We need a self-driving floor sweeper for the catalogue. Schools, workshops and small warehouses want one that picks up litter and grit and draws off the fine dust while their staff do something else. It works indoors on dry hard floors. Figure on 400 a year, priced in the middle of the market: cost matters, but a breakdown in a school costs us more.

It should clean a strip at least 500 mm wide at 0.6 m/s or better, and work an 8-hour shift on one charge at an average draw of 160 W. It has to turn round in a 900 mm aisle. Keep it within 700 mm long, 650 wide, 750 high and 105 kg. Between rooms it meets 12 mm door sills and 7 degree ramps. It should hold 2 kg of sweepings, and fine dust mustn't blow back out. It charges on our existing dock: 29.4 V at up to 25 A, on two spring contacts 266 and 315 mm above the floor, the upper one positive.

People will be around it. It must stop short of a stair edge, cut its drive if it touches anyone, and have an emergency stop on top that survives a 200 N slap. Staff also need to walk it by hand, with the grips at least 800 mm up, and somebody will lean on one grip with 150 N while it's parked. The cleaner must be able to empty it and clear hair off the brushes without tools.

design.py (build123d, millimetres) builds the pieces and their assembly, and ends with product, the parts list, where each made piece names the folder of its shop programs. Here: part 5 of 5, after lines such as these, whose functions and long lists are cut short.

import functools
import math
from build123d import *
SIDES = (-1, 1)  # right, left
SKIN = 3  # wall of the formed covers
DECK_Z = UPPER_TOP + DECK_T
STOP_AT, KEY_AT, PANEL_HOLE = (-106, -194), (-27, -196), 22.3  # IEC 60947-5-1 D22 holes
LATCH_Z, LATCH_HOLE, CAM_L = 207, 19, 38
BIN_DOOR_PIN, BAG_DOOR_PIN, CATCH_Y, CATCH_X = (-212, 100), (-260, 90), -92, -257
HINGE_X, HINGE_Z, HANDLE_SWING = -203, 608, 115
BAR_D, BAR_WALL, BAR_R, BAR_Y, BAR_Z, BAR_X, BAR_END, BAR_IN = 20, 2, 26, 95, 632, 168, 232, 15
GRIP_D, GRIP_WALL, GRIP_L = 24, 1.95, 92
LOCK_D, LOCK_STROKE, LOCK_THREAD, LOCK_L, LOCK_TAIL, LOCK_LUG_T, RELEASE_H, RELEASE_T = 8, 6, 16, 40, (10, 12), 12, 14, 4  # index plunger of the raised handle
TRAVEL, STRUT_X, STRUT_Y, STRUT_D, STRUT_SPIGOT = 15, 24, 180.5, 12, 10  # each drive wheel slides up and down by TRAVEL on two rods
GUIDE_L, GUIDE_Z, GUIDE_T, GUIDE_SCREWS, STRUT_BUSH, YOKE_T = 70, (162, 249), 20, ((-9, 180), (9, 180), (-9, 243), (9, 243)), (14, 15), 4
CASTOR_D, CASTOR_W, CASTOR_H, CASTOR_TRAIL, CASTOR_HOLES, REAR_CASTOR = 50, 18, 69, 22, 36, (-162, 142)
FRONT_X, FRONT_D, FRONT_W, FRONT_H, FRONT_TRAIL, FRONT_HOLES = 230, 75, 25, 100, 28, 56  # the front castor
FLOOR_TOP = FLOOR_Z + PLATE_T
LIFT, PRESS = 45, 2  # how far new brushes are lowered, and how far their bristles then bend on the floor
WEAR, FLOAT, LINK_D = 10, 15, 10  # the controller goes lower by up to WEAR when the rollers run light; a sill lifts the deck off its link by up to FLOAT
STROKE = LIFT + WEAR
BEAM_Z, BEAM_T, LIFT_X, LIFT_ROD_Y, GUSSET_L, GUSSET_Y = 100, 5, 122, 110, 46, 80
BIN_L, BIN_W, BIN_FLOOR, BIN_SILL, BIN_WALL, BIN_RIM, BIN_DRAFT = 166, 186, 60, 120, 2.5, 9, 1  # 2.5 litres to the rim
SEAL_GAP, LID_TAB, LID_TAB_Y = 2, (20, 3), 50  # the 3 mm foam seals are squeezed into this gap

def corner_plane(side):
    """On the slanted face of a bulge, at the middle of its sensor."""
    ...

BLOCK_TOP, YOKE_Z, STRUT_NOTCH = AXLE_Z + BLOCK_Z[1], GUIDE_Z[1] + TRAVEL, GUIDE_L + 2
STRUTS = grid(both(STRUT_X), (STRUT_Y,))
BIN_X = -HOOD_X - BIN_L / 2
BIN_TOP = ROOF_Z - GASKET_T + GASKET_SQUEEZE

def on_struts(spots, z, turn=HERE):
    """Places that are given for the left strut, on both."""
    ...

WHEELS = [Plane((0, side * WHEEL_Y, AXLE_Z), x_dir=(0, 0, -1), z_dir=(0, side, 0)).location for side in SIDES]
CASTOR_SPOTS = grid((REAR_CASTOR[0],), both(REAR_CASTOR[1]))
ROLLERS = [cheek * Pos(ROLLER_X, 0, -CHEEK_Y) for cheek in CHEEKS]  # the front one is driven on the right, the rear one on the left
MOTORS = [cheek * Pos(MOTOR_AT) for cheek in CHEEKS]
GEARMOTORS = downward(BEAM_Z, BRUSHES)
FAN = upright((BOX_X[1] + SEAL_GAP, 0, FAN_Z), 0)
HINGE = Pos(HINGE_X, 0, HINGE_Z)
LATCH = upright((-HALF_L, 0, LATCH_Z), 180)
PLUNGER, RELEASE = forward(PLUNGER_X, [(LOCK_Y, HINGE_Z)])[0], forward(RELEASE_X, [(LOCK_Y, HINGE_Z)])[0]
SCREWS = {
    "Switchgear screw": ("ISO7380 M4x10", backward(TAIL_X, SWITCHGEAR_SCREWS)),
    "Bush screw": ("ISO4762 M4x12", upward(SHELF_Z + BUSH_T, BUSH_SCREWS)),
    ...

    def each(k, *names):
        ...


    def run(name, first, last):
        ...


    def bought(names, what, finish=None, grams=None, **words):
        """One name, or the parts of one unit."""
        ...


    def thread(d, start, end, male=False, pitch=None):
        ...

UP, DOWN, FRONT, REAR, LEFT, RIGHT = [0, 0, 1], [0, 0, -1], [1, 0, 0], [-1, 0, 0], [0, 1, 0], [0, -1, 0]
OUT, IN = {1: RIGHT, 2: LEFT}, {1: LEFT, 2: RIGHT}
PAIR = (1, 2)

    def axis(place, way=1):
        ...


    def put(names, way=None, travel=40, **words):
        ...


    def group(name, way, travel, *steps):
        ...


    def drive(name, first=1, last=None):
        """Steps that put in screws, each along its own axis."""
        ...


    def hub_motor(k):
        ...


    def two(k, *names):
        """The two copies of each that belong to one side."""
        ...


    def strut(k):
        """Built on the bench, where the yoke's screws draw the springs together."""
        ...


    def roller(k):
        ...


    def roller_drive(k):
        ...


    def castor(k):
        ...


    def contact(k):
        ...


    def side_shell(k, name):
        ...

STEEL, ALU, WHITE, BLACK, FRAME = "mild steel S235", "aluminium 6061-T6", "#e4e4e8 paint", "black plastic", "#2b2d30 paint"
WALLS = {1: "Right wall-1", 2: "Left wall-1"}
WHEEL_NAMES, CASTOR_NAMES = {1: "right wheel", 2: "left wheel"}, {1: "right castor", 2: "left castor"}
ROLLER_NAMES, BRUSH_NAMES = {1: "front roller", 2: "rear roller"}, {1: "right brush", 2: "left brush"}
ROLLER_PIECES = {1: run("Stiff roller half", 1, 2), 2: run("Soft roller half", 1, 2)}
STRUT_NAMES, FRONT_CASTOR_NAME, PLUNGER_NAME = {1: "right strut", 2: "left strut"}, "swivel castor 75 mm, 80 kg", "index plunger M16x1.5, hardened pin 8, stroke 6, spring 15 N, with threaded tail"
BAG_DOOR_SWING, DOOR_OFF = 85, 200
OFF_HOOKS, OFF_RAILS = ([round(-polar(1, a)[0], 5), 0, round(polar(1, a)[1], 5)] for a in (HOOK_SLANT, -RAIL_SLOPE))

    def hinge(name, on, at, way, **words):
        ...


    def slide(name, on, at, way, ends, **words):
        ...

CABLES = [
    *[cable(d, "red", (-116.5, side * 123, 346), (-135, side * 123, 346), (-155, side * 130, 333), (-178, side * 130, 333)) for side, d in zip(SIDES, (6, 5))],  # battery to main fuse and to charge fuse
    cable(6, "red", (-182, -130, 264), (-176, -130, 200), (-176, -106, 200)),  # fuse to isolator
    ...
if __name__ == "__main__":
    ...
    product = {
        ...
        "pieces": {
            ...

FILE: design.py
            **bought("Plunger pin", PLUNGER_NAME, "steel", 23, threads=[thread(5, (0, 0, LOCK_L + sum(LOCK_TAIL)), (0, 0, LOCK_L + LOCK_TAIL[0]), True)]),
            **bought("Plunger nut", "thin nut M16x1.5", "zinc steel", 18, threads=[thread(LOCK_THREAD, (0, 0, 0), (0, 0, 8))]),
            **bought("Mode sensor", "inductive sensor M12x1 24 V 0.2 W, PNP, range 2 mm", "nickel", 15, threads=[thread(12, (0, 0, 0), (0, 0, 22), True)]),
            **bought("Lock nut", "thin nut M12x1", "zinc steel", 4, threads=[thread(12, (0, 0, 0), (0, 0, 4))]),
            **bought("Handle rest", "FOOT 20x3"), **bought("Display", "touch screen 10.1 inch with Android board 12 V 6 W", "#0b0d12 plastic", 480),
            **bought("Latch body", "quarter-turn cam latch 19 mm", BLACK, 12, threads=[thread(LATCH_HOLE, (0, 0, 0), (0, 0, -SKIN - 4), True, 1)]),
            **bought("Latch nut", "nut M19x1 of the cam latch", "zinc steel", 4, threads=[thread(LATCH_HOLE, (0, 0, 0), (0, 0, 3), pitch=1)]),
            **bought("Latch knob", "quarter-turn cam latch 19 mm", BLACK, 8), **bought("Latch cam", "quarter-turn cam latch 19 mm", "zinc steel", 12),
            **bought("Door magnet, Switch magnet", "MAGNET 10x3"),
            **{name: {"bought": size} for name, (size, _) in SCREWS.items()},
            **bought("Bush screw", SCREWS["Bush screw"][0] + ", thread lock"),  # they clamp an acetal flange, which creeps
            **bought("Side screw", SCREWS["Side screw"][0], "blackened steel"),
            **bought("Contact stud", SCREWS["Contact stud"][0], "brass"),
            **bought("Roller screw", SCREWS["Roller screw"][0], "steel", 13, threads=[thread(5, (0, 0, 0), (0, 0, -20), True)]),
            **bought("Thumb screw, Brush screw", SCREWS["Thumb screw"][0], "steel", 7, threads=[thread(4, (0, 0, 0), (0, 0, -12), True)]),
        },
        "bodies": {
            "frame": ["Shelf-1"],
            **{name: each(k, "Hub cover", "Hub rim", "Hub cap", "Tyre", "Magnet ring", "Encoder ring", "Hub seal") + run("Hub bearing outer", 2 * k - 1, 2 * k) + run("Cover screw", 6 * k - 5, 6 * k) for k, name in WHEEL_NAMES.items()},
            **{name: [
                *each(k, "Axle block", "Axle set screw", "Hub axle", "Lead sleeve", "Stator", "Encoder head", "Wave washer", "Strut yoke", "Wheel brush"),
                *two(k, "Hub bearing inner", "Strut rod", "Strut washer", "Strut screw", "Yoke screw", "Brush spacer", "Spacer screw", "Wheel brush screw"),
            ] for k, name in STRUT_NAMES.items()},
            "front castor": ["Front castor fork-1"],
            "front castor wheel": ["Front castor wheel-1"],
            **{name: [f"Castor fork-{k}"] for k, name in CASTOR_NAMES.items()},
            **{name + " wheel": [f"Castor wheel-{k}"] for k, name in CASTOR_NAMES.items()},
            "lift": each(1, "Actuator rod", "Lift link"),
            "deck": [
                *each(1, "Roller hood", "Brush beam", "Bin roof", "Right bin rail", "Left bin rail", "Bin gasket", "Riser", "Riser seal", "Rear skirt", "Front skirt"), *run("Skirt washer", 1, 6), *run("Side skirt screw", 1, 6),
                *[name for k in PAIR for name in each(k, "Deck cheek", "Beam gusset", "Guide vane", "Side skirt", "Skirt strip", "Guide rod", "Rod stop", "Rod stop screw", "Roller motor", "Gearmotor", "Belt")],
                *run("Bearing housing", 1, 4), *run("Roller bearing outer", 1, 4), *run("Housing screw", 1, 12), *run("Motor screw", 1, 8), *run("Gearmotor screw", 1, 8), *run("Skirt screw", 1, 4), *run("Lift rod screw", 1, 2),
            ],
            **{name: [*ROLLER_PIECES[k], *each(k, "Roller shaft", "Roller pulley", "Roller set screw"), *run("Roller screw", 4 * k - 3, 4 * k), *run("Roller bearing inner", 2 * k - 1, 2 * k)] for k, name in ROLLER_NAMES.items()},
            **{name + " motor": each(k, "Roller motor shaft", "Motor pulley", "Motor set screw") for k, name in ROLLER_NAMES.items()},
            **{name: each(k, "Side brush", "Gearmotor shaft", "Brush screw") for k, name in BRUSH_NAMES.items()},
            "bin": ["Litter bin-1"],
            "fan": ["Impeller-1"],
            "handle": [*each(1, "Handle arm", "Arm cap", "Arm plug", "Pivot shaft", "Pivot pin", "Handle stem", "Head plate", "Grommet", "Screen housing", "Display"), *run("Handle bar", 1, 2), *run("Grip", 1, 2), *run("Bar plug", 1, 2), *run("Head screw", 1, 4), *run("Stem screw", 1, 2)],
            "handle lock": each(1, "Plunger pin", "Lock release", "Release nut"),
            "bin door": each(1, "Bin door", "Latch body", "Latch nut", "Right door hook", "Left door hook", "Switch magnet"),
            "latch": each(1, "Latch knob", "Latch cam"),
            "bag door": each(1, "Bag door", "Bag door hinge", "Magnet holder", "Door magnet"),
        },
        "joins": [
            # MIG fillet welds in the frame, the brush deck and the handle's channel; TIG on the head plate
            *[[WALLS[k], other, "weld"] for k in PAIR for other in ("Shelf-1", "Tail plate-1", "Cross member-1", f"Castor plate-{k}", f"Shell bracket-{k}")],
            ["Tail bracket-1", "Tail plate-1", "weld"], ["Castor hanger-1", "Shelf-1", "weld"], ["Castor hanger-1", "Cross member-1", "weld"], ["Brush beam-1", "Roller hood-1", "weld"], ["Bin roof-1", "Roller hood-1", "weld"], ["Riser-1", "Bin roof-1", "weld"],
            *[[f"{a}-{k}", f"{b}-1", "weld"] for k in PAIR for a, b in (("Deck cheek", "Roller hood"), ("Beam gusset", "Roller hood"), ("Beam gusset", "Brush beam"), ("Guide vane", "Roller hood"), ("Bridge", "Handle channel"), ("Handle bar", "Head plate"))],
            *[[f"{a}-1", f"{b}-1", "weld"] for a, b in (
                ("Handle stem", "Head plate"), ("Right bin rail", "Bin roof"), ("Left bin rail", "Bin roof"), ("Bumper plate", "Castor hanger"), ("Stop stand", "Floor plate"),
                ("Sensor lug", "Handle channel"), ("Lock lug", "Handle channel"), ("Lock lug", "Bridge"))],
            # Stator and hub cap are pressed in with retaining compound
            *[[f"{a}-{k}", f"{b}-{k}", how] for k in PAIR for a, b, how in (
                ("Stator", "Hub axle", "press"), ("Encoder head", "Stator", "glue"), ("Encoder ring", "Hub cover", "glue"), ("Hub seal", "Hub cover", "press"), ("Magnet ring", "Hub rim", "glue"),
                ("Tyre", "Hub rim", "glue"), ("Hub cap", "Hub rim", "press"), ("Lead sleeve", "Hub axle", "glue"), ("Bar plug", "Handle bar", "press"), ("Grip", "Handle bar", "glue"))],
            *[[name, f"Strut guide-{k}", "press"] for k in PAIR for name in two(k, "Strut bush") + two(k + 2, "Strut bush")],
            *[[f"Hub bearing outer-{2 * k - end}", f"{seat}-{k}", "press"] for k in PAIR for end, seat in enumerate(("Hub cap", "Hub cover"))],
            *[[f"Roller bearing inner-{2 * k - end}", f"Roller shaft-{k}", "press"] for k in PAIR for end in (0, 1)],
            *[[f"Roller bearing outer-{k}", f"Bearing housing-{seat}", "glue"] for k, seat in ((1, 2), (2, 3), (3, 4), (4, 1))],
            *[[name, "Electronics panel-1", "press"] for name in run("Panel standoff", 1, 6)], *[[name, "Floor plate-1", "press"] for name in run("Floor standoff", 1, 4)],  # the standoffs are self-clinching
            *[[f"{a}-{k}", f"{b}-1", "press"] for k in PAIR for a, b in (("Pivot bush", "Handle channel"), ("Lid insert", "Dust box"))],  # the inserts are knurled and melted in
            *[[name, "Upper shell-1", "glue"] for name in run("Shell foot", 1, 4)], *[[name, "Tail plate-1", "snap"] for name in run("Tail grommet", 1, 2)], ["Arm plug-1", "Handle arm-1", "snap"],
            ["Isolator knob-1", "Isolator-1", "press"],
            ["Grommet-1", "Head plate-1", "snap"], ["Pivot pin-1", "Pivot shaft-1", "press"], ["Filter-1", "Dust box-1", "press"], ["Dust bag-1", "Duct-1", "press"],
            *[[name, "Shelf-1", "snap"] for name in run("Frame grommet", 1, 3)], ["Frame grommet-4", "Top plate-1", "snap"],
            ["Lamp lens-1", "Right shell-1", "glue"], ["Lamp lens-2", "Left shell-1", "glue"], ["Exhaust foam-1", "Bridge-2", "glue"],
            *[[f"{a}-1", f"{b}-1", "glue"] for a, b in (
                ("Bin gasket", "Bin roof"), ("Riser seal", "Riser"), ("Duct", "Dust box"), ("Lid seal", "Dust box lid"), ("Fan seal", "Dust box"), ("Battery pad", "Battery"), ("Handle rest", "Handle channel"),
                ("Arm cap", "Handle arm"), ("Display", "Screen housing"), ("Front disc", "Front shell"), ("Speaker", "Front disc"), ("Sensor bezel", "Front shell"), ("Low sensor", "Sensor bezel"),
                ("Top deck", "Upper shell"), ("Screen pocket", "Upper shell"), ("Channel end", "Upper shell"), ("Bag door hinge", "Bag door"), ("Magnet holder", "Bag door"), ("Door magnet", "Magnet holder"),
                ("Right door hook", "Bin door"), ("Left door hook", "Bin door"), ("Switch magnet", "Left door hook"), ("Safety edge", "Bumper plate"))],
        ],
        "joints": [
            *[slide(name, "frame", (0, side * STRUT_Y, GUIDE_Z[0]), UP, [-TRAVEL, TRAVEL], holds_by="load") for side, name in zip(SIDES, STRUT_NAMES.values())],  # drawn on a level floor
            *[hinge(name, STRUT_NAMES[k], WHEELS[k - 1].position, LEFT) for k, name in WHEEL_NAMES.items()],
            hinge("front castor", "frame", (FRONT_X, 0, FRONT_H), UP),
            hinge("front castor wheel", "front castor", (FRONT_X - FRONT_TRAIL, 0, FRONT_D / 2), LEFT),
            *[hinge(name, "frame", (*CASTOR_SPOTS[k - 1], CASTOR_H), UP) for k, name in CASTOR_NAMES.items()],
            *[hinge(name + " wheel", name, (CASTOR_SPOTS[k - 1][0] - CASTOR_TRAIL, CASTOR_SPOTS[k - 1][1], CASTOR_D / 2), LEFT) for k, name in CASTOR_NAMES.items()],
            slide("lift", "frame", (LIFT_X, 0, BEAM_Z + FLOAT), UP, [-STROKE, 0]),
            slide("deck", "lift", (LIFT_X, 0, BEAM_Z), UP, [0, FLOAT], after={"lift": -LIFT}, holds_by="load"),  # it hangs on the link's head by its weight
            *[hinge(name, "deck", ROLLERS[k - 1].position, IN[k]) for k, name in ROLLER_NAMES.items()],
            *[hinge(name + " motor", "deck", MOTORS[k - 1].position, IN[k]) for k, name in ROLLER_NAMES.items()],
            *[hinge(name, "deck", GEARMOTORS[k - 1].position, (UP, DOWN)[k - 1]) for k, name in BRUSH_NAMES.items()],
            hinge("fan", "frame", FAN.position, FRONT),
            hinge("handle", "frame", HINGE.position, RIGHT, range=[0, HANDLE_SWING], holds_by=["Handle brake-1", "Pivot shaft-1"]),  # raised, it is locked by the plunger
            slide("handle lock", "frame", PLUNGER.position, FRONT, [-LOCK_STROKE, 1]),
            slide("bin door", "frame", (BIN_DOOR_PIN[0], 0, BIN_DOOR_PIN[1]), OFF_HOOKS, [0, DOOR_OFF], comes_out=True, after={"latch": 90}, holds_by="hand"),  # let go, it drops back onto its pins
            hinge("latch", "bin door", LATCH.position, REAR, range=[0, 90], holds_by=["Latch knob-1", "Latch body-1"]),
            slide("bin", "deck", (BIN_X, 0, BIN_TOP), OFF_RAILS, [0, BIN_L], comes_out=True, after={"latch": 90, "bin door": DOOR_OFF}, holds_by=["Bin gasket-1", "Litter bin-1"]),
            hinge("bag door", "frame", (*BAG_DOOR_PIN, FLOOR_TOP), DOWN, range=[0, BAG_DOOR_SWING], holds_by=["Door magnet-1", "Floor plate-1"]),
        ],
        "stops": [
            {"joint": "handle", "at": 0, "between": ["Handle arm-1", "Handle rest-1"]}, {"joint": "handle", "at": HANDLE_SWING, "between": ["Handle arm-1", "Stop bar-1"]},
            *[{"joint": name, "at": -TRAVEL, "between": each(k, "Strut yoke", "Strut guide")} for k, name in STRUT_NAMES.items()],
            *[{"joint": name, "at": TRAVEL, "between": [f"Axle block-{k}", WALLS[k]]} for k, name in STRUT_NAMES.items()],
            {"joint": "deck", "at": 0, "between": ["Brush beam-1", "Lift link-1"]}, {"joint": "deck", "at": FLOAT, "between": ["Brush beam-1", "Actuator rod-1"]},
            *[{"joint": "lift", "at": end, "between": ["Actuator rod-1", "Actuator-1"]} for end in (-STROKE, 0)],  # the guide rods could go 2 further either way
            {"joint": "bag door", "at": BAG_DOOR_SWING, "between": ["Bag door-1", "Floor plate-1"]},
        ],
        "couples": [{"follows": name + " motor", "drive": name, "between": each(k, "Motor pulley", "Roller pulley"), "belt": f"Belt-{k}"} for k, name in ROLLER_NAMES.items()],
        "followers": [{"joint": "handle lock", "between": ["Plunger pin-1", "Pivot shaft-1"], "toward": -1}],
        "springs": [
            {"copy": f"Strut spring-{n + 1}", "from": [STRUT_NAMES[n // 2 + 1], list(place.position)], "to": ["frame", [*list(place.position)[:2], GUIDE_Z[0]]]} for n, place in enumerate(on_struts(STRUTS, BLOCK_TOP))
        ],
        "rolls": {"along": FRONT, "wheels": [*[[name, f"Tyre-{k}"] for k, name in WHEEL_NAMES.items()], *[[name + " wheel", f"Castor wheel-{k}"] for k, name in CASTOR_NAMES.items()], ["front castor wheel", "Front castor wheel-1"]]},
        "drives": [
            *[{"joint": name, "by": each(k, "Stator", "Magnet ring"), "rated": 6, "peak": 18, "speed": 573, "brake": False} for k, name in WHEEL_NAMES.items()],
            *[{"joint": name, "by": each(k, "Roller motor", "Roller motor shaft"), "rated": 0.45, "peak": 1.2, "speed": 7200, "brake": False} for k, name in ROLLER_NAMES.items()],
            *[{"joint": name, "by": each(k, "Gearmotor", "Gearmotor shaft"), "rated": 0.8, "peak": 2.4, "speed": 780, "brake": False} for k, name in BRUSH_NAMES.items()],
            {"joint": "lift", "by": ["Actuator-1", "Actuator rod-1"], "rated": 500, "peak": 750, "speed": 10, "brake": True},
            {"joint": "fan", "by": ["Fan-1", "Impeller-1"], "rated": 0.06, "peak": 0.12, "speed": 108000, "brake": False},
        ],
        "tools": [{"on": "Litter bin-1", "at": [BIN_X, 0, BIN_FLOOR + 30], "payload_kg": 2}],
        "cables": CABLES,
        "order": [
            put("Shelf-1"), put(WALLS[1], RIGHT), put(WALLS[2], LEFT), put("Tail plate-1", REAR), put("Tail bracket-1", REAR), put("Cross member-1", FRONT, 45), put([*run("Castor plate", 1, 2), "Castor hanger-1"], DOWN),
            *[put(f"Shell bracket-{k}", OUT[k]) for k in PAIR], put("Bumper plate-1", FRONT), put(run("Frame grommet", 1, 3), UP, 10), put(run("Tail grommet", 1, 2), FRONT, 10), put("Door switch-1", RIGHT, 20), *drive("Door switch screw"), *strut(1), *strut(2),
            put("Isolator-1, Logic fuse-1", DOWN, 180), put("Main fuse-1, Contactor-1, Charge fuse-1, Charge relay-1", path=[[4, 0, 0], [0, 0, 130]]), *drive("Switchgear screw"), put("Isolator knob-1", REAR),
            put(run("Guide bush", 1, 2), UP, 100), *drive("Bush screw"), put("Actuator-1, Actuator rod-1", UP, 150), *drive("Actuator screw"),
            *group(
                "brush deck", DOWN, 260, put("Roller hood-1"), *[put(f"Deck cheek-{k}", OUT[k]) for k in PAIR], put("Brush beam-1", FRONT), put(run("Beam gusset", 1, 2), UP), put(run("Guide vane", 1, 2), DOWN, 110),
                *group("bin bay", REAR, 30, put("Bin roof-1"), put("Right bin rail-1, Left bin rail-1", DOWN), put("Riser-1", UP)),
                put("Bin gasket-1", DOWN, 20), put("Riser seal-1", UP, 20),
                *roller(1), *roller(2), *[put(run("Bearing housing", 2 * k - 1, 2 * k), OUT[k], 35) for k in PAIR], *drive("Housing screw"),
                put("Rear skirt-1, Front skirt-1", DOWN), put(run("Skirt strip", 1, 2), DOWN), *drive("Skirt screw"),
                *[step for k in PAIR for step in (put(f"Side skirt-{k}", OUT[k], 25), put(run("Skirt washer", 3 * k - 2, 3 * k), OUT[k], 25))], *drive("Side skirt screw"),
                *roller_drive(1), *roller_drive(2), *[put(each(k, "Gearmotor", "Gearmotor shaft"), UP) for k in PAIR], *drive("Gearmotor screw"),
                put(run("Guide rod", 1, 2), UP, 20), *drive("Lift rod screw", 1, 2),
            ),
            put("Lift link-1", DOWN),
            put("Front castor head-1, Front castor fork-1, Front castor wheel-1", DOWN, 120), *drive("Front castor screw"), put(run("Drop sensor", 1, 4), DOWN), *drive("Drop sensor screw"), put("Safety edge-1", FRONT, 20),
            put(run("Rod stop", 1, 2), UP, 10), *drive("Rod stop screw"), *castor(1), *castor(2),
            *hub_motor(1), *hub_motor(2),
            put("Battery-1", UP, 160), put("Battery pad-1", UP, 20), put("Battery strap-1", UP, 160), *drive("Strap screw"),
            *group("panel", UP, 160, put("Electronics panel-1"), put(run("Panel standoff", 1, 6), REAR, 12), put("Servo drive-1, Control board-1", FRONT), *drive("Drive screw"), *drive("Board screw", 1, 6)),
            *drive("Panel screw"), *group("top plate", UP, 40, put("Top plate-1"), put("Frame grommet-4", DOWN, 10)), put(run("Plate washer", 1, 4), DOWN, 5), *drive("Plate screw"),
            put("Waist lid-1", UP), put("Lidar-1", UP), *drive("Lidar screw"), put(["Cable trunk-1", *run("Post", 1, 4)], UP),
            *group("upper floor", UP, 40, put("Floor plate-1"), put("Stop stand-1", UP), put(run("Floor standoff", 1, 4), DOWN, 15), put("Chin-1", DOWN), *drive("Chin screw")),
            *drive("Post bolt"), put("Computer-1, Radio-1, Converter board-1", UP), *drive("Unit screw"), *drive("Board screw", 7),
            *group(
                "suction unit", UP, 260, put("Dust box-1"), put(run("Lid insert", 1, 2), REAR, 10), put("Filter-1", REAR, 200), put("Dust bag-1", REAR, 180), put("Duct-1", DOWN, 20),
                put("Fan seal-1", FRONT, 10), put("Fan-1, Impeller-1", FRONT, 10), *drive("Fan screw"),
            ),
            *drive("Box screw"), {"group": "box lid", "steps": [put("Dust box lid-1"), put("Lid seal-1", FRONT, 10)]},
            put("@box lid", path=[[0, 0, LID_TAB[1] + 0.2], [-20, 0, 0]]), *drive("Thumb screw"),
            *group(
                "handle mount", UP, 140, put("Handle channel-1"), put(run("Bridge", 1, 2), DOWN), put("Sensor lug-1, Lock lug-1", RIGHT), put("Exhaust foam-1", FRONT, 25),
                *[put(f"Pivot bush-{k}", IN[k], 10) for k in PAIR], put("Stop bar-1", UP), *drive("Stop bar screw"), put("Handle brake-1", RIGHT), *drive("Brake screw"), put("Handle rest-1", UP, 10),
                *group("arm", UP, 50, put("Handle arm-1"), put("Arm cap-1", REAR, 12), put("Arm plug-1", UP, 10)), put("Pivot shaft-1", RIGHT, 150), put("Pivot pin-1", UP), put("Spring washer-1", UP, 5), *drive("Pinch screw"),
                put("Plunger-1, Plunger pin-1", FRONT, 20), put("Plunger nut-1", FRONT, 50), put("Lock release-1", path=[[LOCK_TAIL[1] + 1, 0, 0], [0, -30, 0]]), put("Release nut-1", FRONT, 10),
                put("Mode sensor-1", REAR, 20), put("Lock nut-1", REAR, 20),
            ),
            *drive("Bridge screw"),
            *group("bag door", UP, 90, put("Bag door-1"), put("Bag door hinge-1, Magnet holder-1", FRONT, 20), put("Door magnet-1", FRONT, 10)), put("Bag door pin-1", UP, 90),
            *group(
                "upper cover", UP, 200, put("Upper shell-1"), put("Screen pocket-1", path=[[6, 0, 0], [0, 0, 120]]), put("Top deck-1", UP), put(["Channel end-1", *run("Shell foot", 1, 4)], DOWN, 50), put("Depth camera-1", DOWN), *drive("Camera screw"),
                put("Stop legend-1, Key legend-1", UP, 10), put("Stop button-1, Key switch-1", UP, 50), put(run("Panel nut", 1, 2), DOWN, 45),
            ),
            *drive("Upper shell screw"),
            *group(
                "head", FRONT, 180, put("Head plate-1"), put("Handle stem-1", REAR), put("Grommet-1", FRONT, 8), put(run("Handle bar", 1, 2), REAR), *[put(each(k, "Grip", "Bar plug"), OUT[k], 100) for k in PAIR],
                *group("screen", FRONT, 30, put("Screen housing-1"), put("Display-1", REAR, 60)), *drive("Head screw"),
            ),
            *drive("Stem screw"), put("Litter bin-1", OFF_RAILS, 180),

            *group(
                "charge contacts", REAR, 30, put("Contact block-1"), *contact(1), *contact(2), *drive("Contact screw"),
                *[put(run(name, first, first + 1), FRONT, 20) for name, first in (("Charge lug", 1), ("Stud washer", 1), ("Stud nut", 3))],
            ),
            *drive("Contact block screw"), *[put(f"Bin door pin-{k}", IN[k], 25) for k in PAIR],
            *group("bin door", OFF_HOOKS, 90, put("Bin door-1"), put("Right door hook-1, Left door hook-1", FRONT, 20), put("Switch magnet-1", UP, 10), put("Latch body-1, Latch knob-1", REAR, 15), put("Latch nut-1", FRONT, 10)),
            put("Latch cam-1", path=[[45, 0, 0], [0, 0, 30], [0, 280, 0]]),
            *side_shell(1, "Right shell"), *side_shell(2, "Left shell"), *drive("Tail screw"),
            *group(
                "front cover", FRONT, 260, put("Front shell-1"), put("Front disc-1, Sensor bezel-1", REAR), put("Speaker-1, Low sensor-1", REAR, 20),
                *[put(f"Corner sensor-{k}", axis(corner_plane(side).location), 10) for k, side in zip(PAIR, SIDES)], *drive("Sensor screw"),
            ),
            *drive("Side screw"), put(run("Side brush", 1, 2), DOWN, 20), *drive("Brush screw"),
        ],
        "show": [
            {"move": {"lift": -LIFT}, "seconds": 1},
            {"move": {"roll": 500, "right brush": 1080, "left brush": 1080, "front roller": 2160, "rear roller": 2160, "fan": 7200}, "seconds": 3, "steady": True},
            {"move": {"lift": 0}, "seconds": 0.8},
            {"move": {"handle": HANDLE_SWING}, "seconds": 1.4},
        ],
        "spec": {
            "size": [615, 585, 650], "grams": 96200, "volts": 25.9, "watts": 160, "run_hours": 8,
            "loads": [
                {"on": "Grip-2", "newtons": 150, "way": DOWN, "at": [BAR_X, BAR_END - GRIP_L / 2, BAR_Z]},  # one hand leans on a grip
                {"on": "Stop button-1", "newtons": 200, "way": DOWN, "at": [*STOP_AT, DECK_Z + 30]},
            ],
        },
    }  # fmt: skip
